We sell toys through large retail chains, which reopen our prices every year. For next season we need a small radio-controlled stunt quadcopter that looks like a helicopter, with a cockpit and a tail, for children from eight years up. A beginner should be able to let go of the sticks and have it hover at a steady height. A practised child should be able to flip it. It flies indoors, hits walls and furniture, and often lands on its back. Lights must show at dusk which end is the front.

The remote (2.4 GHz) and the USB charger already exist and come in the same box. The charger takes one 3.7 V lithium cell through a BT2.0 plug. Parents will open the toy for every charge, so nothing small may come loose when they do.

| Need | Target or limit |
|---|---|
| Yearly volume | 100,000 |
| Space in the box | 250 x 190 x 70 mm |
| Flying mass | 58 g |
| Flight on one charge | 6 minutes, at 12.5 W in hover |
| Rotor speed | 24,000 rpm at most |
| Full lift, fresh cell | at least 1.3 times the weight |
| Flown level into a flat wall | a guard touches before any blade |
| Blocked rotor | power off within 0.5 s |
| Fall onto a wooden floor | 2 m, any attitude, still flies |
| Safety | EN 71-1 and EN IEC 62115; battery reached only with a tool |
| Cost ex works, without remote and charger | 9 US dollars |

The designer's answer:

**Four rotors on something that looks like a helicopter**

The shape is the first problem. Four equal guards at the corners are the usual answer. In 190 mm of width, two 70 mm guards leave 50 mm between them for a cabin. That can be built, but the front pair then flanks the cockpit and hides it. I use a cross instead: one rotor on each side, one at the end of the tail boom, and the fourth under the cockpit.

That fourth rotor can stand upright or hang. Upright, its 20 mm motor lies below the blades, and with 8 mm of ground clearance the blades come to about z = 33. Hanging shaft down from the chin, they run at z = 10.4. To keep the same air space under the chin, the upright version lifts the whole cabin by about 23 mm, and 63 mm of height becomes 86, past the 70 mm limit. So it hangs. Either way the canopy covers its inlet, which I estimate costs 13 % of that rotor's lift.

Nothing tilts. Nose against tail speed gives pitch, left against right gives roll. The side pair turns clockwise and the other two anticlockwise, so one pair against the other gives yaw.

**What has to be lifted, and by what**

My mass budget is 38 g of mouldings, 12 g of motors, 1 g of propellers, 9 g of cell and 5 g of board and hardware: 65 g, or 16.3 g a rotor.

Brushless motors would last longer, but each needs a three-phase driver, and the 9 dollar aim rules them out. I take 7 x 20 mm coreless brushed motors, each with one transistor, and press the propeller straight onto the 1 mm shaft. A gear pair would add gears, a shaft and bearings four times over.

With a 55 mm propeller I expect hover at 19,700 rpm and 1.26 A. The winding turns 52,000 rpm unloaded at 3.7 V, which gives 0.66 mNm per ampere. Less 0.1 A of idle current, that is 0.77 mNm. Hover takes 1.26 A x 0.82 ohm plus 1.37 V of back voltage, or 2.4 V. At full throttle I count on 3.2 V at each motor: (3.2 - 1.67) / 0.82 = 1.87 A and 1.17 mNm at 24,000 rpm. Lift follows speed squared, so a rotor with a free inlet has a reserve of (24,000 / 19,700)² = 1.48. The motor's own bushes are the only bearings.

Four motors at 1.87 A draw 7.5 A. The cell is 0.36 Ah at 25C, good for 9 A, and its BT2.0 plug is also good for 9 A. Each motor has a 2 A plug.

**One shell, and the things that hang in it**

Guards screwed onto a fuselage would put a joint into every crash and a screw into every guard. I mould the fuselage, three guard rings, spokes, motor cups and nose loop as one ABS piece. Everything draws along the rotor axes, so this large tool has no slides, which the cost aim wants. The wall is 0.9 mm. From a sprue on the bridge under the canopy to the far side of the tail ring the melt runs about 165 mm (64 mm along the boom and half way round the ring), some 180 wall thicknesses, so I don't go thinner to save mass.

The rings are 10.5 mm deep and hollow below. The blade tips clear them by 4 mm, so they are guards and I count no lift from them.

The upright motors are pushed into their cups from below against a lip. A snapped PP cap backs each one and turns its leads into the broad spoke, where staggered ribs hold them. The nose motor has its own cup, screwed under a spider in the chin. Its thrust goes through the cup into the spider, and the push when a lost propeller is replaced goes into two ledges there. Two deep girders carry both to the flanks. The motor sits above its blades under the canopy, and I expect its can to reach 86 to 100 °C, still to be measured. ABS softens in that range, so this cup is PC-ABS. The spider round the can's end is still ABS, and needs a wider gap there if it gets as hot.

The cell weighs 9 g and can shift the balance. The mean of the four rotor places lies 8 mm behind the side motors. Moved 40 mm forward from the boom into the cabin, the cell would bring the centre of mass forward by 9 x 40 / 65 = 5.5 mm and load the weakest rotor. So it lies in the boom. The boom is about 17.4 mm wide at its waist, too narrow inside for a 17 mm cell lying flat, so the cell stands on edge.

The boom's belly is the battery door, with a tongue in front and one M2 screw behind. The screw's waisted shank keeps it in the door, and the nut stays in the body under the canopy. The screw leans 15 degrees: a vertical driver would hit the skid, and the lean also draws the tongue home.

The belly under the cabin is a separate ABS frame with two front legs. A single strut under the door makes the third foot. The canopy is smoked clear ABS, with 67 open honeycomb cells above the nose rotor.

**Wires and order of work**

The 31 x 23 mm board carries the controller, radio, inertial sensor and barometer, with a green lamp under the canopy and a second lamp shining aft through the belly. It goes onto the lower frame first. The motor plugs hang out through the deck while the belly is screwed on, and are then plugged in from above, so no wire is connected blind. The tail leads run in a groove on the deck, clear of the cell. The nose propeller goes on before its cup is fitted, while the motor's end can still be backed. The other three go on after the canopy. Thirteen screws of one size hold the mouldings, the board and the strut.

For charging, one screw opens the door. The battery plugs come out on their leads, are parted by hand, and are stowed again on ribs ahead of the cell.

**Check against the brief**

The model below still lacks the lighter mouldings, the larger cell, the nose loop moved forward and the cooling or screen for the nose cup named in this list. All of these hold up its release, and so do the finger test and the blocked-rotor test, which come first.

- Size: met, 220 x 171 x 63 mm.
- Mass: missed, 65 g against 58 g. The 0.9 mm walls are the main reason. The mouldings must lose these 7 g and 1 g for the larger cell, a fifth of their 38 g, by a second sprue and walls of about 0.7 mm, if these fill and survive the fall.
- Flight time: missed. I estimate 4 A from the cell in hover, and 0.36 Ah / 4 A is 5.4 minutes; warm windings may bring it below 5. A 0.4 Ah cell would just reach 6 on the same sum, but adds about 1 g. It must go in, in a bay about 4 mm longer, for which the stowed plugs or the door's nut have to move; at 58 g, 0.4 Ah x 3.7 V / 12.5 W is 7.1 minutes, to be flown with warm motors until the cell cuts off.
- Hover power: missed at the cell, 4 A x 3.7 V = 14.8 W. Motors and board alone take 12.3 W. At 58 g it is 14.8 x (58 / 65)^1.5 = 12.5 W, with nothing to spare, and the blunt leading edges may add to it, so it must be measured at the cell.
- Rotor speed: 24,000 rpm by calculation with all four at full throttle. Missed by one alone, which gets more than 3.2 V: its 1.9 A limit allows 24,000 x (1.80 / 1.77)^0.5 = 24,200 rpm. The controller must also hold each motor to 3.2 V, to be tested.
- Full lift: about 1.4 by calculation with all four rotors at full throttle and the canopy's loss taken off, to be tested on a thrust stand. Held level and on its heading, the aircraft has only about 1.2, a miss, because the nose rotor reaches its limit first. At half charge both are lower, so flips belong to the first half of a flight. At 58 g level lift is 1.2 x 65 / 58 = 1.34, only just enough, so the thrust stand must show that too; if it falls short, the canopy needs more openings.
- Wall contact: met. All three rings reach 7.5 mm beyond their blades, the side rings 85.6 mm from the centre line, and the nose loop stands 11 mm ahead of its blades.
- Blocked rotor: the controller limits each motor to 1.9 A, and stops all four when one draws more than 0.75 A per volt (duty times cell voltage) for 0.3 s. A rotor blocked below 1.9 A x 0.82 ohm = 1.56 V never gets to the limit, so the cut-off current falls with the duty. A turning rotor takes 1.26 / 2.4 = 0.53 A per volt in hover and 1.87 / 3.2 = 0.58 at full throttle; a blocked one takes 1 / 0.82 = 1.22, or 0.88 with its winding 100 °C warmer. Leads, plug, shunt and transistor lower this, and may add only 1 / 0.75 - 1.14 = 0.19 ohm, to be worked out first. To be tested.
- 2 m fall: to be tested; it is 1.3 J. The weak spot is the nose loop, only about 1.5 mm from the blade tips at the front. A nose-first fall can bend it onto a blade. Before release its bending must be worked out and the loop moved forward to suit; the box has 30 mm to spare.
- Safety: a tool is needed, and screw and nut stay captive, so that part is met. The standards are to be tested. The nose blades are open from below and the other three rotors from above, and a finger can reach them there, as also between the spokes. Open rings are usual on toys of this size, but the PP blades must be blunt enough not to cut a test finger at full speed. Their leading edges are therefore at least 0.4 mm thick; the trailing edges strike nothing, and stay at 0.2 mm to save power. Whether 0.4 mm is enough is to be tested. A warning to keep fingers, hair and eyes away is printed on the belly ahead of the vents, and on the box. The hot nose cup can be touched too, and must stay within the temperature limits of EN IEC 62115, to be measured. With the can at 86 to 100 °C that is doubtful, so it needs more cooling air or a screen.
- Steady hover, flips and lights at dusk: to be tested.
- Volume: every rigid piece of the airframe is moulded, which suits 100,000 a year.
- Cost: not costed; parts, tools and labour must be priced against the 9 dollars. Brushed direct drive, the slide-free shell and the single size of tapping screw serve it.

design.py (build123d, millimetres) builds the pieces and their assembly, and ends with product, the parts list, where each made piece names the folder of its shop programs. Its other words: bodies: what moves as one, the first standing still; joins: how the copies of a body hold; joints: a tree, each at 0 in the pose drawn; holds_by: the pair that keeps a setting, or hand, or load; stops: copies that meet at the end of a range; cables: drawn only; order: each copy with the way it comes from, and how far; show: about six seconds of the product at work; yearly: how many are made in a year; spec: the ratings, loads, sizes and flows of such a product; drives: what moves each axis; balances: it walks, flies, swims or balances; tolerances: datums, sizes and fits that matter, by piece. Part 1 of 2:

FILE: design.py
"""Helicopter-shaped toy stunt quadcopter: three rotors in guard rings, a fourth inverted under the canopy."""
import math
from functools import cache
from itertools import accumulate

from build123d import *


WALL = 0.9  # the least that ABS fills
DRAFT, WALL_DRAFT = 1, 0.6  # the smaller on tall free walls and in screw holes
FAR = 150
SUB, COMMON = Mode.SUBTRACT, Mode.INTERSECT

# Rotor axes; a ring's level is its lower edge
SIDE_Y, SIDE_Z, SIDE_SKEW = 50.6, 21, 3
TAIL_X, TAIL_Z = -88.9, 47.6
NOSE_X, NOSE_FACE = 57.6, 15.5
RINGS = {"left": Location((0, SIDE_Y, SIDE_Z), SIDE_SKEW - 90), "right": Location((0, -SIDE_Y, SIDE_Z), 90 - SIDE_SKEW), "tail": Location((TAIL_X, 0, TAIL_Z))}

# Coreless motor 7 x 20, shaft 1 x 5
MOTOR_D, MOTOR_L, SHAFT_D, SHAFT_L = 7, 20, 1, 5
CAN_T, END_CAP_T, MAGNET_D, WINDING_D, WINDING_T, COMMUTATOR_D, AIR_GAP = 0.3, 2, 5, 6.1, 0.4, 1.8, 0.3

# Tapping screw 1.4 x 5 and its boss
SCREW_D, SCREW_L, HEAD_D, HEAD_H = 1.4, 5, 2.7, 1.15
PILOT_D, PILOT_DEPTH, DEEP_PILOT, CLEAR_D, BOSS_D, PEG_D, PEG_PLAY = 1.05, 4.8, 5.8, 1.8, 3, 1.6, 0.2
END_PLAY, LONG_PLAY = 0.2, 0.6  # behind a latch or a motor; along slots far from the pegs that locate a piece
# The door is opened for each charge: a captive screw M2 x 10 with a waisted shank, into a nut ISO 4032 M2.
# It leans, so that a straight driver passes behind the skid, and so that it draws the door's tongue home
DOOR_SCREW, DOOR_HEAD, DOOR_NECK, DOOR_PITCH, NUT = (2, 10), (3.5, 1.3), (1.4, 7), 0.4, (4, 1.6)
DOOR_SCREW_X, DOOR_SEAT, DOOR_SCREW_LEAN = -49.7, 39.2, 15
DOOR_AXIS = Location((DOOR_SCREW_X, 0, DOOR_SEAT), (0, DOOR_SCREW_LEAN, 0))
KEEPER_T, KEEPER_HOLE, THREAD_ROOM, NUT_SEAT = 1, (1.9, 1.6), 2.4, 8  # the thread is wound through the door's web once, and then stays behind it
NUT_POCKET, NUT_KEEPER, NUT_KEEPER_FOOT = [(2.45, 0), (1.35, 2.05)], (1.1, 3.6), 49.5
NUT_X = (DOOR_AXIS * Pos(0, 0, NUT_SEAT + NUT[1] / 2)).position.X

# Guard ring, spokes and motor cup, from the ring's level; +x is the broad spoke that carries the leads
RING_H, RING_BORE, RING_MOUTH, RING_LIP, RING_WAIST, RING_FOOT = 10.5, 30, 31.8, 32.7, 34.3, 35
GROOVE_H, GROOVE_TIP = 7, 1
SPOKE_FOOT = [(0, -7.5), (5.6, -7.5), (6.5, -5.7), (RING_BORE, 0)]
SPOKE_ROOT_TOP, SPOKE_RISE, SLIM_W, BROAD_W = -2.8, 16.5, 1.9, 3.7
CHANNEL_H, CHANNEL_END = 4.6, {"left": 37.5, "right": 37.5, "tail": 35.6}
# Each pair of leads weaves between ribs that reach the middle of its channel from alternate sides, and so stays in it
WEAVE_AT, NOSE_WEAVE_X, WEAVE = (12, 25), 40, [(-2.6, 1), (0, -1), (2.6, 1)]
SLIM_ANGLES, LATCH_ANGLES = (120, 240), (60, 180, 300)
CUP_D, CUP_TOP, CUP_FOOT, MOTOR_FACE, LIP_BORE = 8.8, 4.7, -9.5, 3.8, 4.4
SEAT_D, SEAT_L, BORE_D, GRIP_W, NOSE_GRIPS = 6.94, 2.7, 7.14, 0.6, (45, 135, 225, 315)  # grips the 7 mm can
WINDOW_W, WINDOW_H, WINDOW_X = 3.3, 4.2, 3
RIB_W, RIB_Y, RIB_X = 0.7, 1.25, 4.75
BARB_W, BARB_X, BARB_TOP, BARB_LAND, BARB_RAMP = 1.2, 5.3, -7, 0.5, 1.4
POST_X, POST_D, POST_FOOT = 5.4, 1.5, -11.5

# Motor cap
LATCH_W, LATCH_X, LATCH_T, LATCH_TOP, LATCH_ROOT, LATCH_FOOT, LATCH_PLAY = 3.5, 4.85, 0.95, -5.7, -11.5, -12.5, 0.1
CAP_D, CAP_BORE, SOCKET_D, SOCKET_FOOT = 9.2, 7.15, 3.5, -13
FIN_T, FIN_FOOT, FIN_WINDOW_X, FIN_FOOT_X, FIN_TOP_X = 1.3, -11.4, 8.2, 9.3, 10.3
DUCT_X, DUCT_W = 6.6, 3.5
WELL_D, WELL_H, WELL_FLOOR = 5.2, 1.8, 0.8  # the leads leave the motor's end face, and turn in this well

# Propeller, from the motor's face: radius, chord, blade angle, thickness
BLADE = [(0.8, 2.6, 34, 1.25), (3, 4.1, 28, 1.1), (6, 5.7, 22, 0.9), (10, 7.1, 17, 0.75), (14, 7.8, 14, 0.75), (18, 7.8, 12, 0.75),
         (21.5, 6.9, 10.5, 0.75), (24, 5.7, 10, 0.75), (25.8, 4.2, 9.5, 0.7), (26.9, 2.7, 9, 0.7), (27.5, 1, 9, 0.6)]
# Its section: places on the chord from the leading edge aft, each with its share of the thickness beyond the trailing edge's; the mean line is highest at CAMBER_AT.
# The leading edge is blunt, at least 0.4 mm thick, to spare fingers
AEROFOIL, CAMBER_AT = [(0, 0.5), (0.07, 0.8), (0.3, 1), (0.52, 1)], 0.4
BLADE_TAPER, TAPER_SHARE = 1.3, 0.9  # it thins to the trailing edge only over this last stretch, so that it fills
BLADE_Z, BLADE_EDGE, CAMBER = 5.1, 0.2, 0.05  # camber as a share of the chord
HAND_DOT_D, HAND_DOT_H, BLADE_DOT_ROW, SPOKE_DOT_X = 1.4, 0.3, 2, 20  # under the clockwise blades, and under the spokes of their motors
HUB_D, HUB_FLARE_D, HUB_FOOT, HUB_FLARE_H, HUB_TOP, HUB_DOME = 3.3, 3.8, 0.7, 1.2, 7.5, 0.8
HUB_DIMPLE_D, HUB_DIMPLE_H = 1.2, 0.6  # the gate's stub lies in it
HUB_BORE, HUB_BORE_BAND, HUB_BORE_TOP, LEAD_IN = 0.95, 0.03, SHAFT_L, 0.3  # presses on the 1 mm shaft

# Fuselage in plan: x, half width at the crease, flare down to the sole, tumble up to the roof
SOLE_Z, CREASE_Z, ROOF_Z, FAN_X = 8, 40, 60.5, 62
HULL = [(-66, 28, 1, 9.5), (-60.5, 21.5, 1, 10), (-56, 15, 1, 8), (-52.5, 10.8, 1, 5.3), (-48, 8.8, 1, 3.7), (-41, 8.7, 1, 3.1), (-30, 9.7, 1, 2.8),
        (-16, 11.4, 1, 2.8), (-4, 13.3, 1.5, 3.3), (5, 15.2, 1.8, 4.3), (14, 18, 2.3, 5.3), (23, 21.2, 3.2, 6.3), (32, 24.2, 4.2, 7.3), (41, 26.2, 4.4, 7.5),
        (50, 27.7, 3.6, 7), (60, 29, 2.6, 7), (69, 29.8, 2, 7), (77, 28.4, 1.7, 7), (84, 24.8, 1.5, 7), (90.5, 20, 1.4, 7), (94, 13, 1.3, 7), (95.2, 0, 1.2, 7)]
# Its top and its lower edge from the side: x, z. The top falls by DECK_CROWN at DECK_Y to each side
DECK = [(-70, 57.8), (-57, 57.9), (-44, 58.1), (-30, 58.4), (-14, 58.9), (0, 59.3), (9, 59.5), (16, 59.1), (23, 57.4), (29, 54.1), (36.5, 48.5), (47, 40.5),
        (57, 33.3), (64, 27.8), (69, 24.3), (74, 22), (80, 20), (88, 17.1), (100, 12.4)]
DECK_Y, DECK_CROWN, SHOULDER_R = 36, 6, 1.1
BOOM_EDGE = [(-47, TAIL_Z), (-14, 44.4), (-7, 42.8), (-3.9, 38.5)]
CABIN_BACK = -3.4
NOSE_EDGE = [(38, SIDE_Z), (48, 18.2), (60, 15.4), (75, 12.4), (86, 10.7), (100, 10.2)]
# The opening under the canopy runs on into the nose loop: x, half width
OPENING = [(11, 8.9), (20, 11.3), (30, 15.5), (39, 20.2), (45, 22.9), (51, 24.6), (59, 25.5), (67, 26.1), (73.5, 24.7), (79, 20.5), (84.5, 14.6), (86.2, 8), (86.6, 0)]
SKIRT_X, SKIRT_H = 45, 4.6
DECK_WINDOWS = [((-43.8, 3.3), (-35.5, 3.8)), ((-0.8, 6.4), (5.5, 7.2))]  # the tail motor's plug passes through the first
LEAD_GROOVE_Y, LEAD_GROOVE = 3.2, (1, 0.7)  # on the deck, it takes the tail motor's leads past the cell
BRIDGE_FOOT = 57.8  # thick enough to lead the melt from the sprue
# Blend between cabin and side ring, seen along its own axis: distance, z
BLEND_ANGLE, BLEND_MID, BLEND_SPAN, BLEND_SWEEP = 38.5, 4.5, 14, 8.5
BLEND = [(46.6, SIDE_Z - 1), (44, 25), (39, 28.5), (32, 30.4), (22, 31)]
BLEND_PLAN = [(CABIN_BACK, 11), (CABIN_BACK, 23), (25, 42), (44, 42), (44, 24), (20, 14)]
TRAY_SCREWS = [(8, 19.3), (26.5, 27.6)]
LEG_RIB_Y = 22.5  # a rib stands on each front leg, from here out to the flank
NECK_WEB_ANGLE, NECK_WEB_L, NECK_WEB_LIFT = 27, 14, 0.3  # two webs splay from the tail ring to the boom's flanks, clear above the door

# Chin under the canopy and the spider that carries the nose motor
CHIN = [(45.5, 25.2), (50.5, 24.5), (55, 23.3), (60, 21.7), (65, 19.7), (70, 16.8), (73, 12), (74.3, 6), (74.6, 0)]
CHIN_FOOT, CHIN_TOP, CHIN_W = 35.4, 36.9, 2.4
SPIDER_FOOT, SPIDER_W, LUG_D, LUG_TOP, NOSE_SCREW_X = 34.6, 1.2, 3.8, 36, 6.3
SPIDER_HUB_D, PLUG_WAY = 10, (4.8, 6.2)  # the nose motor's plug passes through the hub, whose two ledges back the motor
GIRDER_W, GIRDER = 1.9, [(2, 34.6), (6, 34.6), (21, 29.2), (33, 29.2), (33, 36.9), (20.3, 36.9), (9, 39.6), (2, 39.6)]  # from the motor outward: distance, z
BEAM_X, BEAM_W, BEAM_TOP = 30, 3.4, 37.4
CANOPY_SCREW, CANOPY_PEG, CANOPY_SEAT, SPINE_SCREW_X, SPINE_SEAT = (67, 12), (48, 20.5), 35.1, -6.1, 55.6
CANOPY_BOSS_D = 3.2  # 1 mm round a pilot hole
SPINE_POCKET_D = CANOPY_BOSS_D + LONG_PLAY
NOSE_BOSS_D, NOSE_BOSS_FOOT, NOSE_BOSS_STEP_Z, NOSE_STEP_Z, NOSE_STEP = 3, 17.6, 21, 23.5, 0.25

# Canopy: each section stands on a base line (x, z, half width) and arches to its crown (x, z); then how full its top and its flanks are
CANOPY = [(-47, 54, 4.6, -53.1, 55.6, 0.6, 0.96), (-46, 54.5, 5.4, -50.4, 58.6, 0.6, 0.96), (-43, 55, 6.2, -44.7, 59.8, 0.56, 0.96), (-36, 55, 7, -36, 60.3, 0.52, 0.96),
          (-24, 55, 8.5, -24, 61, 0.52, 0.95), (-8, 55, 10.8, -8, 61.7, 0.53, 0.95), (8, 54, 13.6, 8, 62.4, 0.56, 0.95), (19, 50, 17.7, 20, 62.2, 0.61, 0.94),
          (28, 43, 21.4, 32, 60.6, 0.68, 0.92), (35, 36, 24.5, 44, 57.7, 0.75, 0.91), (40, 32.5, 25.8, 56, 52.8, 0.88, 0.9), (43, 31, 25.8, 66.3, 47.7, 1.1, 0.88),
          (45, 30.3, 25.8, 72.5, 43.5, 1.3, 0.84), (46.3, 29.8, 25.9, 74.5, 37.6, 1.4, 0.81), (47, 29.3, 26.1, 75, 32.5, 1.42, 0.81)]
CANOPY_WALL, RIM_LAND = WALL, 0.8
SCOOP_FLOOR = [(10, 55, 13.5, 10, 60.5, 1, 1), (19.5, 50, 17.3, 20, 60.9, 0.78, 0.96), (28, 43, 21, 32, 60.2, 0.66, 0.9), (35, 36, 24.8, 44, 58.6, 0.8, 0.92)]
SCOOP = [(13.9, 0), (14.3, 4.5), (15.8, 7.7), (19, 9.4), (28, 12), (38, 14.3)]
SPLITTER_W = 1
SPINE_RIB = [(-44, 63), (13.7, 62.9)]
SPINE_RIB_TOP, SPINE_RIB_FOOT, SPINE_RIB_H = 1.2, 4.2, 4
BEAD, BEAD_W, BEAD_H = [(33, 13.4), (56, 19.1)], 1.5, 0.35
HEX_FLATS, HEX_PITCH, HEX_COLUMN, HEX_X, DIMPLE_DEPTH = 2.35, 3.55, 3, 33.5, 0.2  # webs wide enough to fill
HONEYCOMB = {0: (0, 8), 1: (0.5, 8.5), 2: (0, 8), 3: (1.5, 7.5), 4: (4, 7)}  # column: first and last row
DIMPLES = [(0, 9), (1, -0.5), (1, 9.5), (2, 9), (3, 8.5), (4, 3), (4, 8)]

# Battery door: the belly of the boom, in sections like the canopy's
DOOR = [(-2, 50, 12.9, -2, 37, 1.1, 1.03), (-14, 50, 11.1, -14, 37, 1.05, 1.03), (-26, 50, 9.3, -26, 37, 1.05, 1.02), (-37, 50, 8, -37, 37, 1.05, 1.02),
        (-43, 50, 7.5, -45, 37.2, 1.05, 1.02), (-45.5, 50.3, 7.4, -51, 38.9, 1.05, 1.02), (-47, 50.8, 7.4, -54.3, 43, 1.05, 1.02), (-47.8, 51.5, 7.4, -55.8, 49, 1.05, 1.02)]
DOOR_WALL, DOOR_FRONT, DOOR_BOSS_TOP, HEAD_RECESS_D = 1, -4.6, 45.6, 4
KEEL_W, KEEL_FOOT, KEEL_TOP, KEEL_BACK = 5, 36.8, 38.3, -42
TONGUE_W, TONGUE_L, CRADLE_X, CRADLE_T, CRADLE_TOP = 3.6, 1.6, (-39.5, -15), 1.2, 48.5
SADDLE_X, SADDLE_Y = (-8.3, -4.9), (2.4, 5.2)  # the mated battery plugs lie on two ribs each

# Rear strut from the side: ends of each bar and its thickness
STRUT_W, STRUT_FILLET, STRUT_EDGE_R, STRUT_TOP_BAR = 5, 0.5, 0.45, (-23.6, -4.6, 33.6)
STRUT_BARS = [((-22.7, 35.2), (-41.7, 1.2), 2), ((-26.6, 27.8), (-20.5, 19.8), 1.7)]
SKID, SKID_T, SKID_KNEE_R = [(-5.7, 34.4), (-39.1, 1.1), (-52, 1.1)], 2.2, 5  # the front bar bends round into the foot
STRUT_BUTTON_X, STRUT_BUTTON_H = -19, 2.4
STRUT_SCREWS, STRUT_SEAT, TENON = (-7.6, STRUT_BUTTON_X), KEEL_FOOT + WALL, (5.5, 1.4, 2)
TENON_X = sum(STRUT_SCREWS) / 2

# Lower frame
TRAY = [(2.5, 17), (5.5, 20.8), (10, 21.3), (25, 29.8), (28.5, 29.4), (37.9, 28.4), (37.9, 25), (30.8, 20.4)]
BACK_X, BACK_FOOT, BACK_TOP, FRONT_X, FIT = -4.4, 25.3, 44, 29.6, 0.15
KNEE_X, BACK_GUIDES, BACK_GUIDE_Y = 1.2, [(-5.3, 41.8), (-3, 39)], 10.8
VENTS_AT, VENT, VENT_PITCH, VENT_COUNT = (14.5, 9.5), (10, 2), 3.4, 5
LEG_AT, LEG_ANGLE, LEG_ROOT, LEG_TIP, LEG_ROOT_T, LEG_TIP_T = (33, 24), 33, (-12, 5.3), (-2.2, 2.2), 2.1, 1.4
LAMP_WINDOW_X, LAMP_WINDOW = -1.3, (3, 5)

# Flight board, its switch and connectors
BOARD_X, BOARD_Z, BOARD_L, BOARD_W, BOARD_T, BOARD_R = 13.5, 27, 31, 23, 0.8, 1.5
BOARD_SCREWS, BOARD_PINS = [(13, 9), (-13, -9)], [(13, -9), (-13, 9)]
SWITCH_AT, SWITCH_BODY, SLIDER, SWITCH_TRAVEL = (-5, 0), (9, 3.6, 3.5), (1.5, 1.5, 2), 2  # C&K JS202011JCQN
KNOB, KNOB_FLANGE, FORK, FORK_LEAD_IN, KNOB_PLAY = (3, 2.6, 2), (8.8, 4.6, 1), (4.6, 3.6, 2.2), 0.7, 0.4
# All four sockets stand under the opening in the deck, and are plugged from above once the belly is shut
MOTOR_SOCKETS = {"left": (5.9, 6.4, 180), "right": (5.9, -6.4, 180), "nose": (12.4, 2.4, 270), "tail": (5.9, 0, 180)}
MOTOR_SOCKET, MOTOR_PLUG, PLUG_DEPTH, MOTOR_PITCH = (5.9, 4.5, 6), (4.7, 3.3, 6.85), 4.85, 2  # JST PH
BAROMETER_AT, FOAM_SIZE, FOAM_R, FOAM_T, COLLAR_WINDOW, COLLAR_T = (-7.6, 7.5), (5.4, 4.8), 1, 2, (3, 2.4), 1
BATTERY_PADS, AERIAL_PAD, AERIAL_D, AERIAL_L = [(-13.5, 2.3), (-13.5, -2.3)], (-0.3, -9), 0.8, 29
NOSE_LAMP_AT, LAMP, LAMP_SPACER, TAIL_LAMP_AT = (12.6, -4.1), (3, 5.3), (4, 12), (-13.7, 0)

# Cell, and its plug and socket (BT2.0), which hang on their leads and are stowed across the bay ahead of it
CELL_SIZE, CELL_BACK, CELL_Z, PAD_SIZE, PAD_X = (33, 8, 17), -43.5, 39.6, (22, 5, 1), -27.4
PAD_Z = 38.9  # the pad lies on two rails, and covers the head of the strut's rear screw
CELL_PLAY, CELL_LANDS, CELL_LAND = 0.45, (-34.5, -18), (5, 6)  # room for the pouch to swell, and the flats that bear its top
STOP_T, STOP_FOOT, STOP_RAMP, FRONT_STOP_Y = 1.3, 43.7, (0.7, 2), (-2.2, 3.8)  # the walls that its ends meet
CELL_SOCKET, CELL_PLUG, PLUG_NOSE, CELL_SOCKET_AT, CELL_PITCH = (6.5, 6.2, 3.2), (5.5, 6.2, 3.2), (3.5, 5, 2.1), (-6.3, -0.9, 46.5), 2.6

ON_FLOOR = (Align.CENTER, Align.CENTER, Align.MIN)
HANGING = (Align.CENTER, Align.CENTER, Align.MAX)


def lean(height, angle=DRAFT):
    return abs(height) * math.tan(math.radians(angle))


def both(*points):
    """The points and their twins across the centre plane."""
    return [(x, side * y) for x, y in points for side in (1, -1)]


def pin(at, d, z0, z1, draft=DRAFT):
    """A round boss or hole, d across at z0, that widens toward z1."""
    base = Plane((*at, z0), z_dir=(0, 0, z1 - z0))
    return Solid.make_cone(d / 2, d / 2 + math.copysign(lean(z1 - z0, draft), draft), abs(z1 - z0), base) if draft else Solid.make_cylinder(d / 2, abs(z1 - z0), base)


def brick(x0, x1, y0, y1, z0, z1, draft=0):
    """A block with these sizes at z0, that widens toward z1."""
    more = math.copysign(lean(z1 - z0, draft), draft)
    levels = [[(x0 - g, y0 - g, z), (x1 + g, y0 - g, z), (x1 + g, y1 + g, z), (x0 - g, y1 + g, z)] for z, g in ((z0, 0), (z1, more))]
    sides = [[levels[0][k - 1], levels[0][k], levels[1][k], levels[1][k - 1]] for k in range(4)]
    return Solid(Shell([Face(Wire.make_polygon(corners)) for corners in levels + sides]))


def pilot(at, floor, mouth):
    """The cored hole for a tapping screw."""
    return pin(at, PILOT_D, floor, mouth, WALL_DRAFT)


def oblong(x0, x1, width, z0, z1, draft=0):
    """A round-ended hole or boss on the centre line, with these sizes at z0, that widens toward z1."""
    with BuildPart() as hole:
        for z, more in ((z0, 0), (z1, 2 * math.copysign(lean(z1 - z0, draft), draft))):
            with BuildSketch(Plane(((x0 + x1) / 2, 0, z))):
                SlotOverall(x1 - x0 + more, width + more)
        loft(ruled=True)
    return hole.part


def prism(side_view, half):
    """An outline of x and z, drawn out to both sides."""
    return Solid.extrude(Face(Wire.make_polygon([(x, -half, z) for x, z in side_view])), (0, 2 * half, 0))


def up_the_screw(distance):
    """All that lies further than this along the door's screw from its head's seat."""
    return DOOR_AXIS * brick(-20, 20, -20, 20, distance, distance + 30)


def screw_x(z):
    return DOOR_SCREW_X + lean(z - DOOR_SEAT, DOOR_SCREW_LEAN)


def shifted(points, by):
    """A line of points moved to its right."""
    ways = [(Vector(*points[min(k + 1, len(points) - 1)]) - Vector(*points[max(k - 1, 0)])).normalized() for k in range(len(points))]
    return [(x + by * way.Y, y - by * way.X) for (x, y), way in zip(points, ways)]


def round_the_nose(half):
    return [*half, *[(x, -y) for x, y in half[-2::-1]]]


def outline(half, z, inset=0, pace=None):
    """A smooth plan outline through the left half's points, closed straight across its rear."""
    points, guide = shifted(round_the_nose(half), inset), round_the_nose(pace or half)
    steps = [0, *accumulate(math.dist(a, b) for a, b in zip(guide, guide[1:]))]
    curve = Edge.make_spline([(x, y, z) for x, y in points], parameters=steps)
    return Wire([curve, Edge.make_line(curve @ 1, curve @ 0)])


def arch(row, crown, inset):
    """One section of the canopy or the door."""
    xb, zb, half, _, _, top, flank = row
    base, rise, half = Vector(xb, 0, zb), Vector(crown[0] - xb, 0, crown[1] - zb), half - inset * 1.1
    left = [base + rise * h + Vector(0, half * w, 0) for w, h in ((1, 0), (flank, 0.55), (top, 1.325))]
    points = [*left, *[Vector(p.X, -p.Y, p.Z) for p in left[::-1]]]
    return Wire([Edge.make_bezier(*points), Edge.make_line(points[-1], points[0])])


def eased(rows, count=26):
    """More rows, on smooth curves through the given ones."""
    ends = [[2 * a - b for a, b in zip(*pair)] for pair in (rows[:2], rows[:-3:-1])]
    padded, split = [ends[0], *rows, ends[1]], math.ceil(count / (len(rows) - 1))
    between = lambda t, a, b, c, d: b + t * (c - a + t * (2 * a - 5 * b + 4 * c - d + t * (3 * b - a - 3 * c + d))) / 2
    return [[between(k / split, *four) for four in zip(*padded[i:i + 4])] for i in range(len(rows) - 1) for k in range(split)] + [rows[-1]]


def dome(rows, inset=0):
    rows = eased(rows)
    return Solid.make_loft([arch(row, crown, inset) for row, crown in zip(rows, shifted([row[3:5] for row in rows], inset))])


@cache
def hull(inset=0):
    """The fuselage's flanks, with the crease between their two slopes."""
    crease = [row[:2] for row in HULL]
    ways = [Vector(max(x - FAN_X, 0), y).normalized() for x, y in crease]
    sole = [(x + way.X * flare, y + way.Y * flare) for (x, y, flare, _), way in zip(HULL, ways)]
    roof = [(x - way.X * tumble, y - way.Y * tumble) for (x, y, _, tumble), way in zip(HULL, ways)]
    return Solid.make_loft([outline(half, z, inset, crease) for half, z in ((sole, SOLE_Z), (crease, CREASE_Z), (roof, ROOF_Z))], True)


def under_line(points, place, floor):
    """A smooth side profile, closed below; place turns its two coordinates into a point."""
    curve = Edge.make_spline([place(*p) for p in points])
    corners = [curve @ 1, place(points[-1][0], floor), place(points[0][0], floor), curve @ 0]
    return Wire([curve, *[Edge.make_line(a, b) for a, b in zip(corners, corners[1:])]])


@cache
def under_deck(inset=0):
    """All below the crowned top of the fuselage."""
    return Solid.make_loft([under_line(shifted(DECK, inset), lambda x, z: Vector(x, side * DECK_Y, z - abs(side) * DECK_CROWN), -10) for side in (-1, 0, 1)])


@cache
def under_edge(lift=0):
    """All below the fuselage's lower edge."""
    with BuildPart() as below:
        with BuildSketch(Plane.XZ):
            with BuildLine():
                Polyline((NOSE_EDGE[-1]), (NOSE_EDGE[-1][0], -20), (-FAR, -20), (-FAR, TAIL_Z), *BOOM_EDGE[:2])
                Spline(*BOOM_EDGE[1:], tangents=[Vector(*BOOM_EDGE[1]) - Vector(*BOOM_EDGE[0]), (0.15, -1)])
                Polyline(BOOM_EDGE[-1], (CABIN_BACK, SIDE_Z), NOSE_EDGE[0])
                Spline(*NOSE_EDGE)
            make_face()
        extrude(amount=FAR, both=True)
    return below.part.solid().translate((lift, 0, lift))


def opening(grow=0, draft=DRAFT):
    """The shaft through the deck; it narrows upward."""
    return Solid.make_loft([outline(OPENING, z, -grow + math.copysign(lean(z - SOLE_Z, draft), draft)) for z in (SOLE_Z, ROOF_Z + 2)], True)


def blend(inset=0):
    """The saddle between the cabin and the left ring."""
    frame = Plane.XY.rotated((0, 0, BLEND_ANGLE))
    line = shifted([(-30, BLEND[-1][1]), (0, BLEND[-1][1]), *BLEND[::-1]], inset)
    sections = [under_line(line, lambda u, z: frame.from_local_coords((u + abs(side) * BLEND_SWEEP, BLEND_MID + side * BLEND_SPAN, z)), SIDE_Z - 3) for side in (-1, 0, 1)]
    plan = [(max(x, CABIN_BACK + inset), y) for x, y in BLEND_PLAN]
    levels = [Wire.make_polygon([(x + lean(z - SIDE_Z), y, z) for x, y in plan]) for z in (SIDE_Z - inset, CREASE_Z)]
    return Solid.make_loft(sections) & Solid.make_loft(levels, True)


def ring_bore(depth, below=3):
    """The cone that lies so deep in a ring's inner wall."""
    slope = (RING_MOUTH - RING_BORE) / RING_H
    return Solid.make_cone(RING_BORE + depth - below * slope, RING_MOUTH + depth + 3 * slope, RING_H + below + 3, Plane((0, 0, -below)))


def turned(points):
    return Solid.revolve(Face(Wire.make_polygon([(r, 0, z) for r, z in points])), 360, Axis.Z)


def ring_groove(grow=0):
    """The hollow under a guard ring."""
    tip = RING_BORE + WALL + (RING_MOUTH - RING_BORE) * GROOVE_H / RING_H
    return turned([(RING_BORE + WALL - grow, -0.1), (tip - grow, GROOVE_H + grow), (tip + GROOVE_TIP + grow, GROOVE_H + grow),
                   (RING_WAIST - WALL + grow, RING_H / 2), (RING_FOOT - WALL + grow, -0.1)])


def motor_bore(foot, grips=LATCH_ANGLES):
    """From the motor's face down to foot: a straight seat for the can, and ribs that carry it on through the drafted bore."""
    r, mouth, rib = SEAT_D / 2, BORE_D / 2 + lean(foot + SEAT_L, WALL_DRAFT), math.degrees(2 * GRIP_W / SEAT_D)
    side = [(r - 1, 1 - SEAT_L), (BORE_D / 2, -SEAT_L - 0.1), (mouth, foot), (r - 1, foot)]
    relief = Solid.revolve(Face(Wire.make_polygon([(x, 0, z) for x, z in side])), 360 / len(grips) - rib, Axis.Z)
    seat = turned([(0, 0), (r, 0), (r, foot + 2 * LEAD_IN), (mouth + LEAD_IN / 2, foot), (0, foot)]).rotate(Axis.Z, grips[0])
    return seat + [relief.rotate(Axis.Z, angle + rib / 2) for angle in grips]


def cup_window():
    """Open toward the lip, so that the mould needs no slide."""
    return brick(WINDOW_X, CUP_D / 2 + 1, -WINDOW_W / 2, WINDOW_W / 2, -WINDOW_H, 2, DRAFT)


def spoke(width, top, reach):
    """A round-backed bar that rises from the cup to the ring."""
    with BuildPart() as bar:
        with BuildSketch(Plane.YZ.offset(reach[0])) as section:
            with Locations((0, top + lean(reach[0], SPOKE_RISE))):
                Trapezoid(width + 2 * lean(8), 8, 90 - DRAFT, align=(Align.CENTER, Align.MAX))
            fillet(section.vertices().group_by(Axis.Y)[-1], width * 0.42)
        extrude(amount=(reach[1] - reach[0]) / math.cos(math.radians(SPOKE_RISE)), dir=Vector(1, 0, 0).rotate(Axis.Y, -SPOKE_RISE))
        with BuildSketch(Plane.XZ):
            Polygon(*SPOKE_FOOT, (RING_FOOT + 1, 0), (RING_FOOT + 1, -20), (0, -20), align=None)
        extrude(amount=width, both=True, mode=SUB)
    return bar.part


def weave_ribs(x, half, tip, root):
    """In a channel that is half wide to each side."""
    return [pin((x + along, side * half), 2 * half + 0.15, root, tip, -WALL_DRAFT) for along, side in WEAVE]


def channel_roof(r):
    start = CUP_D / 2 - 0.1
    low = SPOKE_ROOT_TOP + lean(start, SPOKE_RISE) - WALL - 0.3
    return low + (CHANNEL_H - low) * (r - start) / (RING_BORE + 1.5 - start)


def lead_channel(name, grow=0):
    """The leads lie in the broad spoke and pass under the ring into the fuselage."""
    half, start = BROAD_W / 2 - WALL + grow, CUP_D / 2 - 0.1
    rows = [(start - grow, half, channel_roof(start)), (RING_BORE + 1.5, half, CHANNEL_H), (CHANNEL_END[name], half + 0.8, CHANNEL_H)]
    sections = [[(x, -y, z + grow), (x, y, z + grow), (x, y + lean(8), z - 8), (x, -y - lean(8), z - 8)] for x, y, z in rows]
    channel = Solid.make_loft([Wire.make_polygon(p) for p in sections], True)
    ribs = [rib for x in WEAVE_AT for rib in weave_ribs(x, half, channel_roof(x) - 2 * CHANNEL_H, channel_roof(x) + 1.5)]
    return RINGS[name] * (channel if grow else channel - ribs)


@cache
def guard_ring():
    with BuildPart() as ring:
        with BuildSketch(Plane.XZ):
            with BuildLine():
                Polyline((RING_FOOT, 0), (RING_BORE, 0), (RING_MOUTH, RING_H - 0.3))
                ThreePointArc((RING_MOUTH, RING_H - 0.3), ((RING_MOUTH + RING_LIP) / 2, RING_H), (RING_LIP, RING_H - 0.3))
                ThreePointArc((RING_LIP, RING_H - 0.3), (RING_WAIST, RING_H / 2), (RING_FOOT, 0))
            make_face()
        revolve(axis=Axis.Z)
    return ring.part.rotate(Axis.Z, 180)


@cache
def motor_mount():
    """Three spokes and the ribbed cup."""
    with BuildPart() as mount:
        add(spoke(BROAD_W, SPOKE_ROOT_TOP, (2, RING_FOOT)))
        for angle in SLIM_ANGLES:
            add(spoke(SLIM_W, SPOKE_ROOT_TOP, (2, RING_FOOT)), rotation=(0, 0, angle))
        add(ring_bore(WALL / 2, 9), mode=COMMON)
        knee = SPOKE_FOOT[0][1]
        lip = 0.5
        add(turned([(0, CUP_TOP), (CUP_D / 2 - lip, CUP_TOP), (CUP_D / 2, CUP_TOP - lip), (CUP_D / 2 + lean(CUP_TOP - knee), knee), (CUP_D / 2 + 0.15, CUP_FOOT), (0, CUP_FOOT)]))
        with PolarLocations(0, 3, LATCH_ANGLES[0]):
            for side in (1, -1):
                add(brick(MOTOR_D / 2, RIB_X - lean(CUP_TOP - knee), side * RIB_Y - RIB_W / 2, side * RIB_Y + RIB_W / 2, CUP_TOP - lip - 0.3, knee, DRAFT))
            barb = [(MOTOR_D / 2, BARB_TOP), (BARB_X, BARB_TOP), (BARB_X, BARB_TOP - BARB_LAND), (CUP_D / 2, BARB_TOP - BARB_LAND - BARB_RAMP), (MOTOR_D / 2, BARB_TOP - BARB_LAND - BARB_RAMP)]
            add(prism(barb, BARB_W / 2))
        for angle in SLIM_ANGLES:
            add(pin((POST_X, 0), POST_D, POST_FOOT, knee + 2), rotation=(0, 0, angle))
            add(brick(MOTOR_D / 2, POST_X, -WALL / 2, WALL / 2, CUP_FOOT, knee + 1), rotation=(0, 0, angle))
        with Locations((0, 0, MOTOR_FACE)):
            add(motor_bore(CUP_FOOT - MOTOR_FACE), mode=SUB)
            with PolarLocations(0, 3):
                add(cup_window(), mode=SUB)
        add(pin((0, 0), LIP_BORE, 0, CUP_TOP + 1, 0), mode=SUB)
    return mount.part


def nose_spider():
    """Chin, struts and the seat of the nose motor, with a channel aft for its leads."""
    hub = (NOSE_X, 0)
    with BuildPart() as girder:  # takes the push that fits the nose propeller into the flanks
        with BuildSketch(Plane.XZ):
            Polygon(*GIRDER, align=None)
        extrude(amount=GIRDER_W, both=True)
        upper, lower = [brick(0, DECK_Y, -GIRDER_W / 2, GIRDER_W / 2, CHIN_FOOT, end, -DRAFT) for end in (CREASE_Z, SIDE_Z)]
        add(upper + lower, mode=COMMON)
    bearing = math.degrees(math.atan2(CANOPY_PEG[1], CANOPY_PEG[0] - NOSE_X))
    with BuildPart() as spider:
        extrude(Face(outline(CHIN, CHIN_FOOT)), CHIN_TOP - CHIN_FOOT, dir=(0, 0, 1))
        extrude(Face(outline([(CHIN[0][0] - 3, CHIN[0][1]), *CHIN[1:]], CHIN_FOOT - 1, CHIN_W)), 4, dir=(0, 0, 1), mode=SUB)
        with BuildSketch(Plane.XY.offset(SPIDER_FOOT)):
            with Locations(hub):
                Circle(SPIDER_HUB_D / 2 + 0.15)
            for lug in both(CANOPY_SCREW, CANOPY_PEG):
                SlotCenterPoint(((lug[0] + NOSE_X) / 2, lug[1] / 2), lug, SPIDER_W)
                outward = Vector(lug) + (Vector(lug) - Vector(hub)).normalized() * 1.5
                SlotCenterPoint((Vector(lug) + outward) / 2, outward, LUG_D)
        extrude(amount=CHIN_TOP - SPIDER_FOOT)
        add([*twins((Location((*hub, 0), bearing) * girder.part) & hull(WALL / 2)), pin(hub, SPIDER_HUB_D, CHIN_FOOT, GIRDER[-1][1], -DRAFT)])
        add(brick(BEAM_X, NOSE_X - PLUG_WAY[0] / 2 - 1, -BEAM_W / 2, BEAM_W / 2, SPIDER_FOOT, BEAM_TOP, -DRAFT))
        for side in (1, -1):
            at = (NOSE_X + side * NOSE_SCREW_X, 0)
            add(pin(at, LUG_D + 1.4, SPIDER_FOOT, LUG_TOP, 0))
            add(pin(at, HEAD_D + 0.9, LUG_TOP, CREASE_Z), mode=SUB)
            add(pin(at, CLEAR_D, SPIDER_FOOT - 1, BEAM_TOP, 0), mode=SUB)
        add(brick(BEAM_X - 1, NOSE_X, WALL - BEAM_W / 2, BEAM_W / 2 - WALL, LUG_TOP, BEAM_TOP + 3) - weave_ribs(NOSE_WEAVE_X, BEAM_W / 2 - WALL, BEAM_TOP + 4, LUG_TOP - 1), mode=SUB)
        ledge = NOSE_FACE + MOTOR_L + END_PLAY
        add(pin(hub, MOTOR_D + 0.2, ledge, SPIDER_FOOT - 1, 3), mode=SUB)
        with BuildSketch(Plane((*hub, ledge))):
            RectangleRounded(*PLUG_WAY, 0.4)
        extrude(amount=CREASE_Z - ledge, both=True, taper=-DRAFT, mode=SUB)
    return spider.part


def twins(shape):
    return [shape, shape.mirror(Plane.XZ)]


def nut_pocket(grow=0, foot=DOOR_BOSS_TOP):
    """The six-sided shaft that the door's nut is dropped into from above."""
    (tip, _), (flat, half) = NUT_POCKET
    with BuildPart() as shaft:
        with BuildSketch(Plane((NUT_X, 0, foot))):
            Polygon((tip, 0), (flat, half), (-flat, half), (-tip, 0), (-flat, -half), (flat, -half), align=None)
            if grow:
                offset(amount=grow, kind=Kind.INTERSECTION)
        extrude(amount=ROOF_Z - foot, taper=-WALL_DRAFT)
    return shaft.part


def cell_stop(end, way, y0, y1):
    """A flat wall for the cell's end at that x, with a ramp that leads the cell in."""
    face = end + way * (CELL_PLAY + lean(CELL_Z + CELL_SIZE[2] - STOP_FOOT, WALL_DRAFT))
    run, rise = STOP_RAMP
    ramp = [(face + way * 2 * run, STOP_FOOT - rise), (face - way * run, STOP_FOOT + 2 * rise), (face - way * run, STOP_FOOT - rise)]
    return brick(*sorted((face, face + way * STOP_T)), y0, y1, STOP_FOOT, ROOF_Z, WALL_DRAFT) - prism(ramp, DECK_Y)


def lead_groove(wall=0):
    width, depth = LEAD_GROOVE
    return brick(DECK_WINDOWS[0][1][0] - 2, DECK_WINDOWS[1][0][0] + 2, LEAD_GROOVE_Y - width / 2 - wall, LEAD_GROOVE_Y + width / 2 + wall, CELL_Z + CELL_SIZE[2], ROOF_Z) - under_deck(depth + wall)


@cache
def make_upper_body():
    left, ring_wall = RINGS["left"], ring_bore(WALL + GROOVE_TIP / 3)
    cell_top, cell_front = CELL_Z + CELL_SIZE[2], CELL_BACK + CELL_SIZE[0]
    with BuildPart() as skirt:  # the loop's inner wall, and the corners that the chin springs from
        add(opening(WALL - 0.3, -DRAFT))
        add(brick(SKIRT_X, FAR, -FAR, FAR, 0, FAR), mode=COMMON)
        add(under_deck().translate((0, 0, -SKIRT_H)), mode=SUB)
        add(brick(SKIRT_X - 1, CHIN[1][0], -DECK_Y, DECK_Y, CHIN_FOOT, ROOF_Z, DRAFT))
    with BuildPart() as bay_ends:  # the nut's boss and the cell's stops hang from the deck, down into the door
        nut_half = NUT_POCKET[1][1] + WALL
        add([nut_pocket(WALL - 0.1), cell_stop(CELL_BACK, -1, -nut_half, nut_half), cell_stop(cell_front, 1, *FRONT_STOP_Y)])
        add(brick(NUT_X, CELL_BACK - CELL_PLAY - 1, 0.05 - nut_half, nut_half - 0.05, DOOR_BOSS_TOP, ROOF_Z, WALL_DRAFT))
        add(under_deck(WALL / 2), mode=COMMON)
    with BuildPart() as room:
        add(hull(WALL))
        add(under_deck(WALL), mode=COMMON)
        add(skirt.part, mode=SUB)
        # Bosses and ribs under the deck
        for x, y0, y1 in ((NUT_X, -DECK_Y, 0), (cell_front + CELL_PLAY + 0.5, 0, DECK_Y)):  # a web ties each stop to one flank; leads pass on the other side
            add(brick(x, x + WALL, y0, y1, CRADLE_TOP + 0.5, ROOF_Z, WALL_DRAFT), mode=SUB)
        add([lead_groove(WALL - 0.1), *[brick(x, x + CELL_LAND[0], -CELL_LAND[1] / 2, CELL_LAND[1] / 2, cell_top, ROOF_Z) for x in CELL_LANDS]], mode=SUB)
        # A blade keeps the stowed battery plugs out of the cabin, and two grooves steady the lower frame's back wall
        add(brick(BACK_X + 0.1, BACK_X + 2.5, -WALL / 2, WALL / 2, BACK_TOP + 1, ROOF_Z, WALL_DRAFT), mode=SUB)
        for x, foot in BACK_GUIDES:
            add(twins(brick(x, x + WALL, BACK_GUIDE_Y, DECK_Y, foot, ROOF_Z, WALL_DRAFT)), mode=SUB)
        add(brick(DECK_WINDOWS[1][1][0] - 1, OPENING[0][0] + 1, -DECK_Y, DECK_Y, BRIDGE_FOOT, ROOF_Z), mode=SUB)
        add(pin((SPINE_SCREW_X, 0), SPINE_POCKET_D + 2 * WALL, SPINE_SEAT, ROOF_Z), mode=SUB)
        add(RINGS["tail"] * ring_wall, mode=SUB)
    with BuildPart() as blend_room:
        add(blend(WALL))
        add(left * ring_wall, mode=SUB)
        add(left * ring_groove())
    with BuildPart() as bosses:
        add([pin(at, BOSS_D, SIDE_Z, CREASE_Z) for at in TRAY_SCREWS])
        add(blend(WALL / 2), mode=COMMON)
        add(left * ring_bore(WALL * 0.6), mode=SUB)
    with BuildPart() as leg_rib:  # takes a landing from the leg's root into the flank
        add(brick(LEG_AT[0] - WALL / 2, LEG_AT[0] + WALL / 2, LEG_RIB_Y, BLEND_PLAN[3][1], SIDE_Z, CREASE_Z + 8, WALL_DRAFT))
        add(hull(WALL / 2) + blend(WALL / 2), mode=COMMON)
        add(left * ring_bore(WALL * 0.6), mode=SUB)
    with BuildPart() as neck_web:  # carries a wall of the tail's broad spoke on into the flank; the leads pass between the two
        with Locations(RINGS["tail"] * Location((RING_BORE + WALL / 2, (BROAD_W - WALL) / 2, 0), NECK_WEB_ANGLE)):
            add(brick(-WALL, NECK_WEB_L, -WALL / 2, WALL / 2, NECK_WEB_LIFT, RING_H, WALL_DRAFT))
        add(hull(WALL / 2) & under_deck(WALL / 2), mode=COMMON)
        add(RINGS["tail"] * ring_bore(WALL * 0.6), mode=SUB)
    dots = [left * pin((SPOKE_DOT_X, 0), HAND_DOT_D, under_spoke(SPOKE_DOT_X) - HAND_DOT_H, under_spoke(SPOKE_DOT_X) + 1, 5).rotate(Axis.Z, angle) for angle in SLIM_ANGLES]
    with BuildPart() as wing:
        add(blend())
        add(left * ring_bore(WALL / 2), mode=SUB)
        add(left * guard_ring())
        add(hull(WALL / 2), mode=SUB)
    with BuildPart() as body:
        add(hull())
        add(under_deck(), mode=COMMON)
        fillet(body.edges().sort_by(SortBy.LENGTH)[-1], SHOULDER_R)
        add(under_edge(), mode=SUB)
        add(RINGS["tail"] * ring_bore(WALL / 2), mode=SUB)
        add([RINGS["tail"] * guard_ring(), *twins(wing.part)])
        add(room.part, mode=SUB)
        add(bay_ends.part)
        add([RINGS["tail"] * ring_groove(), *twins(blend_room.part)], mode=SUB)
        add(opening(), mode=SUB)
        with BuildSketch(Plane.XY.offset(cell_top - 3)):
            for window in DECK_WINDOWS:
                Polygon(*window, *[(x, -y) for x, y in window[::-1]], align=None)
            fillet(vertices(), 1.5)
        extrude(amount=10, dir=(0, 0, 1), mode=SUB)
        add([RINGS["tail"] * motor_mount(), *twins(left * motor_mount()), *twins(bosses.part), nose_spider()])
        add([twin for shape in (leg_rib.part, neck_web.part, *dots) for twin in twins(shape)])
        holes = [lead_channel(name) for name in RINGS]
        holes += [pilot(at, SIDE_Z + DEEP_PILOT, SIDE_Z - 1) for at in both(*TRAY_SCREWS)]
        holes += [nut_pocket() & up_the_screw(NUT_SEAT), lead_groove()]
        holes += [oblong(screw_x(DOOR_BOSS_TOP) - THREAD_ROOM / 2, screw_x(DOOR_BOSS_TOP + 1) + THREAD_ROOM / 2, THREAD_ROOM - 0.2, DOOR_BOSS_TOP - 1, NUT_KEEPER_FOOT)]
        holes += [pin(at, CLEAR_D, SPIDER_FOOT - 1, CHIN_TOP + 1, 0) for at in both(CANOPY_SCREW)]
        holes += [pin(at, HEAD_D + 0.3, CANOPY_SEAT, SPIDER_FOOT - 1, 0) for at in both(CANOPY_SCREW)]
        holes += [pin(at, PEG_D + PEG_PLAY, CANOPY_SEAT - 0.2, CHIN_TOP + 1, 0) for at in both(CANOPY_PEG)]
        holes += [oblong(*[SPINE_SCREW_X + way * (CLEAR_D - 0.1 + LONG_PLAY) / 2 for way in (-1, 1)], CLEAR_D - 0.1, SPINE_SEAT - 1, ROOF_Z)]
        holes += [pin((SPINE_SCREW_X, 0), SPINE_POCKET_D, SPINE_SEAT + 1, ROOF_Z + 1)]
        add(holes, mode=SUB)
    return body.part


def scoop(grow=0):
    """The recess ahead of the spine."""
    plan = shifted(round_the_nose(SCOOP[::-1]), grow)
    curve = Edge.make_spline([(x, y, CREASE_Z + 10) for x, y in plan])
    return Solid.extrude(Face(Wire([curve, Edge.make_line(curve @ 1, curve @ 0)])), (0, 0, 20)) - dome(SCOOP_FLOOR, grow)


def canopy_room(inset):
    return dome(CANOPY, inset) - scoop(inset)


def canopy_seat(lift=0):
    """All below the canopy's rim."""
    return (under_deck() + brick(CHIN[0][0] - 20, FAR, -DECK_Y + 1, DECK_Y - 1, 0, CHIN_TOP)).translate((0, 0, lift))


def honeycomb(cells):
    with BuildPart() as prisms:
        with BuildSketch(Plane.XY.offset(CHIN_TOP)):
            with Locations(*sorted({(HEX_X + row * HEX_PITCH, side * column * HEX_COLUMN) for column, row in cells for side in (1, -1)})):
                RegularPolygon(HEX_FLATS / 2, 6, major_radius=False, rotation=30)
        extrude(amount=ROOF_Z - CHIN_TOP + 3)
    return prisms.part


@cache
def make_canopy():
    with BuildPart() as beads:
        with BuildSketch(Plane.XY.offset(CHIN_TOP)):
            for side in (1, -1):
                a, b = [Vector(x, side * y) for x, y in BEAD]
                SlotCenterPoint((a + b) / 2, b, BEAD_W)
        extrude(amount=ROOF_Z - CHIN_TOP)
        add(dome(CANOPY, -BEAD_H), mode=COMMON)
    with BuildPart() as rib:
        for x, z in SPINE_RIB:
            with BuildSketch(Plane.YZ.offset(x)):
                with BuildLine():
                    Line((-SPINE_RIB_FOOT / 2, z - SPINE_RIB_H), (SPINE_RIB_FOOT / 2, z - SPINE_RIB_H))
                    ThreePointArc((-SPINE_RIB_TOP / 2, z - 0.3), (0, z), (SPINE_RIB_TOP / 2, z - 0.3))
                    for side in (1, -1):
                        SagittaArc((side * SPINE_RIB_TOP / 2, z - 0.3), (side * SPINE_RIB_FOOT / 2, z - SPINE_RIB_H), -side * 0.3)
                make_face()
        loft()
    with BuildPart() as bosses:
        for at, d in ((CANOPY_SCREW, CANOPY_BOSS_D), (CANOPY_PEG, PEG_D + 0.6)):
            add([pin(twin, d, CHIN_TOP, ROOF_Z) for twin in both(at)])
        length, width = NUT_KEEPER  # keeps the door's nut down in its pocket, and the spine's tip in line
        add(brick(NUT_X - length / 2, NUT_X + length / 2, -width / 2, width / 2, NUT_KEEPER_FOOT, ROOF_Z, WALL_DRAFT))
        add(dome(CANOPY, CANOPY_WALL / 2) + brick(-FAR, NUT_X + length, -width, width, 0, CELL_Z + CELL_SIZE[2] + 1), mode=COMMON)
        add([pin(at, PEG_D, CANOPY_SEAT + 0.1, CHIN_TOP + 1, 0) for at in both(CANOPY_PEG)])
        add(pin((SPINE_SCREW_X, 0), CANOPY_BOSS_D, SPINE_SEAT + 1, ROOF_Z + 0.8))
    with BuildPart() as canopy:
        add(dome(CANOPY))
        add(canopy_seat(RIM_LAND), mode=SUB)
        add([Solid.extrude(rim, (0, 0, -RIM_LAND)) for rim in canopy.faces().sort_by(SortBy.AREA)[:-1]])
        add(scoop() - brick(0, FAR, -SPLITTER_W / 2, SPLITTER_W / 2, 0, FAR), mode=SUB)
        add([rib.part - canopy_seat(0.1), beads.part])
        add(canopy_room(CANOPY_WALL) & brick(NUT_X + 2 * NUT_KEEPER[0], FAR, -FAR, FAR, 0, FAR), mode=SUB)
        add(bosses.part)
        pilots = [pilot(at, CHIN_TOP + DEEP_PILOT, SPIDER_FOOT) for at in both(CANOPY_SCREW)]
        pilots += [pilot((SPINE_SCREW_X, 0), SPINE_SEAT + SCREW_L + 0.6, SPINE_SEAT)]
        cells = [(column, first + k) for column, (first, last) in HONEYCOMB.items() for k in range(int(last - first) + 1)]
        add([*pilots, honeycomb(DIMPLES) - dome(CANOPY, DIMPLE_DEPTH), honeycomb(cells)], mode=SUB)
    return canopy.part


def tenon(play, z0, z1):
    """Sets the strut in line between its screws."""
    return brick(TENON_X - (TENON[0] + play) / 2, TENON_X + (TENON[0] + play) / 2, -(TENON[1] + play) / 2, (TENON[1] + play) / 2, z0, z1, DRAFT)


def head_recess(grow=0):
    centre = (DOOR_AXIS * Pos(0, 0, -DOOR_HEAD[1] / 2)).position.X
    return pin((centre, 0), HEAD_RECESS_D + 2 * grow, DOOR_SEAT + 2, KEEL_FOOT - 1) - up_the_screw(grow)

def thread_room(wall, z0, z1):
    """Where the screw's thread lies when it is backed out."""
    return oblong(screw_x(DOOR_SEAT + KEEPER_T) - THREAD_ROOM / 2 - wall, screw_x(DOOR_BOSS_TOP) + THREAD_ROOM / 2 + wall, THREAD_ROOM + 2 * wall, z0, z1, WALL_DRAFT)


@cache
def make_battery_door():
    """The belly of the boom. It hooks over the lower frame's back wall and is held by one screw."""
    with BuildPart() as inside:
        for x in CRADLE_X:
            add(brick(x - CRADLE_T / 2, x + CRADLE_T / 2, -DECK_Y, DECK_Y, CRADLE_TOP, KEEL_FOOT, WALL_DRAFT))
        add(brick(-FAR, 0, -CELL_SIZE[1] / 2 - CELL_PLAY, CELL_SIZE[1] / 2 + CELL_PLAY, CELL_Z - 0.6, ROOF_Z, DRAFT), mode=SUB)
        for y in SADDLE_Y:
            add(twins(brick(*SADDLE_X, y - CRADLE_T / 2, y + CRADLE_T / 2, CELL_SOCKET_AT[2] - CELL_SOCKET[1] / 2, KEEL_FOOT, WALL_DRAFT)))
        add([thread_room(WALL + 0.2, DOOR_BOSS_TOP, KEEL_FOOT), head_recess(KEEPER_T)])
        add(dome(DOOR, WALL / 2), mode=COMMON)
        add(hull(WALL + 2 * FIT) + under_edge(-2 * FIT), mode=COMMON)
    with BuildPart() as door:
        add(dome(DOOR))
        add(under_edge() & brick(-FAR, DOOR_FRONT - 0.1, -FAR, FAR, KEEL_FOOT, FAR, WALL_DRAFT), mode=COMMON)
        add(dome(DOOR, DOOR_WALL), mode=SUB)
        add(inside.part)
        add(brick(KEEL_BACK, STRUT_TOP_BAR[0] + 1, -KEEL_W / 2, KEEL_W / 2, KEEL_TOP - 0.7, KEEL_TOP))
        add(brick(STRUT_TOP_BAR[0], DOOR_FRONT, -KEEL_W / 2, KEEL_W / 2, KEEL_FOOT, KEEL_TOP))
        add(brick(DOOR_FRONT - 1.3, DOOR_FRONT + TONGUE_L, -TONGUE_W / 2, TONGUE_W / 2, KEEL_TOP - 0.2, KEEL_TOP + WALL))
        add(twins(brick(PAD_X - PAD_SIZE[0] / 2, PAD_X + PAD_SIZE[0] / 2, KEEL_W / 2 - WALL, KEEL_W / 2, KEEL_TOP, PAD_Z)))
        add([head_recess(), thread_room(0, DOOR_SEAT, CRADLE_TOP) & up_the_screw(KEEPER_T)], mode=SUB)
        middle = screw_x(DOOR_SEAT + KEEPER_T / 2)
        add(oblong(middle - KEEPER_HOLE[0] / 2, middle + KEEPER_HOLE[0] / 2, KEEPER_HOLE[1], KEEL_FOOT, DOOR_BOSS_TOP), mode=SUB)
        for x in STRUT_SCREWS:  # the heads lie sunk, below the cradles and the pad
            add([pin((x, 0), CLEAR_D, KEEL_FOOT - 1, KEEL_TOP, 0), pin((x, 0), HEAD_D + 0.3, STRUT_SEAT, CELL_Z)], mode=SUB)
        add(tenon(0, KEEL_FOOT - TENON[2], KEEL_FOOT + 0.5))
    return door.part


def strut_holes():
    """For the two screws and the door's tenon."""
    return [*[pilot((x, 0), STRUT_SEAT - SCREW_L - 0.5, KEEL_TOP) for x in STRUT_SCREWS], tenon(PEG_PLAY, KEEL_FOOT - TENON[2] - 0.3, KEEL_TOP)]


@cache
def make_rear_strut():
    back, front, foot = STRUT_TOP_BAR
    with BuildPart() as strut:
        with BuildSketch(Plane.XZ):
            with BuildLine(mode=Mode.PRIVATE) as skid:
                FilletPolyline(*SKID, radius=SKID_KNEE_R)
            SlotArc(skid.wire(), SKID_T)
            for a, b, thickness in STRUT_BARS:
                SlotCenterPoint((Vector(a) + Vector(b)) / 2, b, thickness)
            fillet(vertices().sort_by_distance((STRUT_BARS[0][1][0] - 1, SKID_T))[0], SKID_KNEE_R)
            with Locations((back, foot)):
                RectangleRounded(front - back, KEEL_FOOT - foot, 0.7, align=Align.MIN)
            offset(amount=STRUT_FILLET)
            offset(amount=-STRUT_FILLET)
        extrude(amount=STRUT_W / 2, both=True, taper=DRAFT)
        fillet([edge for side in (0, -1) for edge in strut.edges().group_by(Axis.Y)[side]], STRUT_EDGE_R)
        add(pin((STRUT_BUTTON_X, 0), BOSS_D, foot - STRUT_BUTTON_H, foot + 1, 0))
        fillet(strut.edges(Select.LAST).sort_by(Axis.Z)[0], 1)
        add(strut_holes(), mode=SUB)
    return strut.part


def on_board(x, y):
    return BOARD_X + x, y


def under_tray(lift=0):
    """All below the lower frame's floor, which rises toward the back wall."""
    slope = (BACK_FOOT - SIDE_Z + WALL) / (KNEE_X - BACK_X)
    line = [(-20, BACK_FOOT + slope * (BACK_X + 20)), (KNEE_X, SIDE_Z - WALL), (60, SIDE_Z - WALL), (60, -10), (-20, -10)]
    return Solid.extrude(Face(Wire.make_polygon([(x + lift / 2, -FAR, z + lift) for x, z in line])), (0, 2 * FAR, 0))


@cache
def make_lower_frame():
    with BuildPart() as walls:
        add(brick(BACK_X, TRAY[0][0] + 1, -DECK_Y, DECK_Y, SIDE_Z - 2, BACK_FOOT + 2))
        add(under_tray(WALL), mode=COMMON)
        back = BACK_X + lean(BACK_TOP - SIDE_Z, WALL_DRAFT)
        add(brick(back, back + WALL, -DECK_Y, DECK_Y, BACK_TOP, SIDE_Z - 1, WALL_DRAFT))
        add(brick(FRONT_X, FRONT_X + WALL, -DECK_Y, DECK_Y, SPIDER_FOOT, SIDE_Z - WALL / 2, WALL_DRAFT))
        add(hull(WALL + FIT), mode=COMMON)
        add(under_tray(), mode=SUB)
        add(brick(-10, 0, -TONGUE_W / 2 - FIT, TONGUE_W / 2 + FIT, KEEL_TOP - 0.45, BACK_TOP + 1, DRAFT), mode=SUB)
        with BuildSketch(Plane((LAMP_WINDOW_X, 0, SIDE_Z - 2))):  # the tail lamp shines aft and down through it
            RectangleRounded(*LAMP_WINDOW, 1)
        extrude(amount=BOARD_Z - SIDE_Z + 2, mode=SUB)
    with BuildPart() as leg:
        for (back, front), z, thickness in ((LEG_TIP, 0, LEG_TIP_T), (LEG_ROOT, SIDE_Z - WALL / 2, LEG_ROOT_T)):
            with BuildSketch(Plane((*LEG_AT, z)).rotated((0, 0, LEG_ANGLE))):
                with Locations(((back + front) / 2, 0)):
                    SlotOverall(front - back, thickness)
        loft()
    with BuildPart() as frame:
        with BuildSketch(Plane.XY.offset(SIDE_Z - WALL)):
            Polygon(*TRAY, *[(x, -y) for x, y in TRAY[::-1]], align=None)
            fillet(vertices(), 1.5)
            with Locations(*both(VENTS_AT)):  # air for the motor switches and the barometer
                with GridLocations(VENT_PITCH, 0, VENT_COUNT, 1):
                    SlotOverall(*VENT, rotation=90, mode=SUB)
        extrude(amount=WALL, dir=(0, 0, 1))
        add(walls.part)
        add(twins(leg.part))
        for x, y in BOARD_SCREWS + BOARD_PINS:
            add(pin(on_board(x, y), BOSS_D, BOARD_Z, SIDE_Z - 1) - under_tray(WALL / 2))
        add([pin(on_board(*at), PEG_D, BOARD_Z - 1, BOARD_Z + BOARD_T + 0.5, 0) for at in BOARD_PINS])
        add([pilot(on_board(*at), BOARD_Z + BOARD_T - SCREW_L - 0.5, BOARD_Z + 1) for at in BOARD_SCREWS], mode=SUB)
        add([pin(at, CLEAR_D, SIDE_Z - 2, SIDE_Z + 1, 0) for at in both(*TRAY_SCREWS)], mode=SUB)
        with Locations((*on_board(*SWITCH_AT), SIDE_Z)):
            Box(KNOB[0] + SWITCH_TRAVEL + 2 * KNOB_PLAY, KNOB[1] + LONG_PLAY, 4, mode=SUB)
    return frame.part


def under_spoke(x):
    """How high the cap's fins may reach."""
    (knee_x, knee_z), (end_x, end_z) = SPOKE_FOOT[2:]
    return knee_z + (x - knee_x) * (end_z - knee_z) / (end_x - knee_x) - LATCH_PLAY
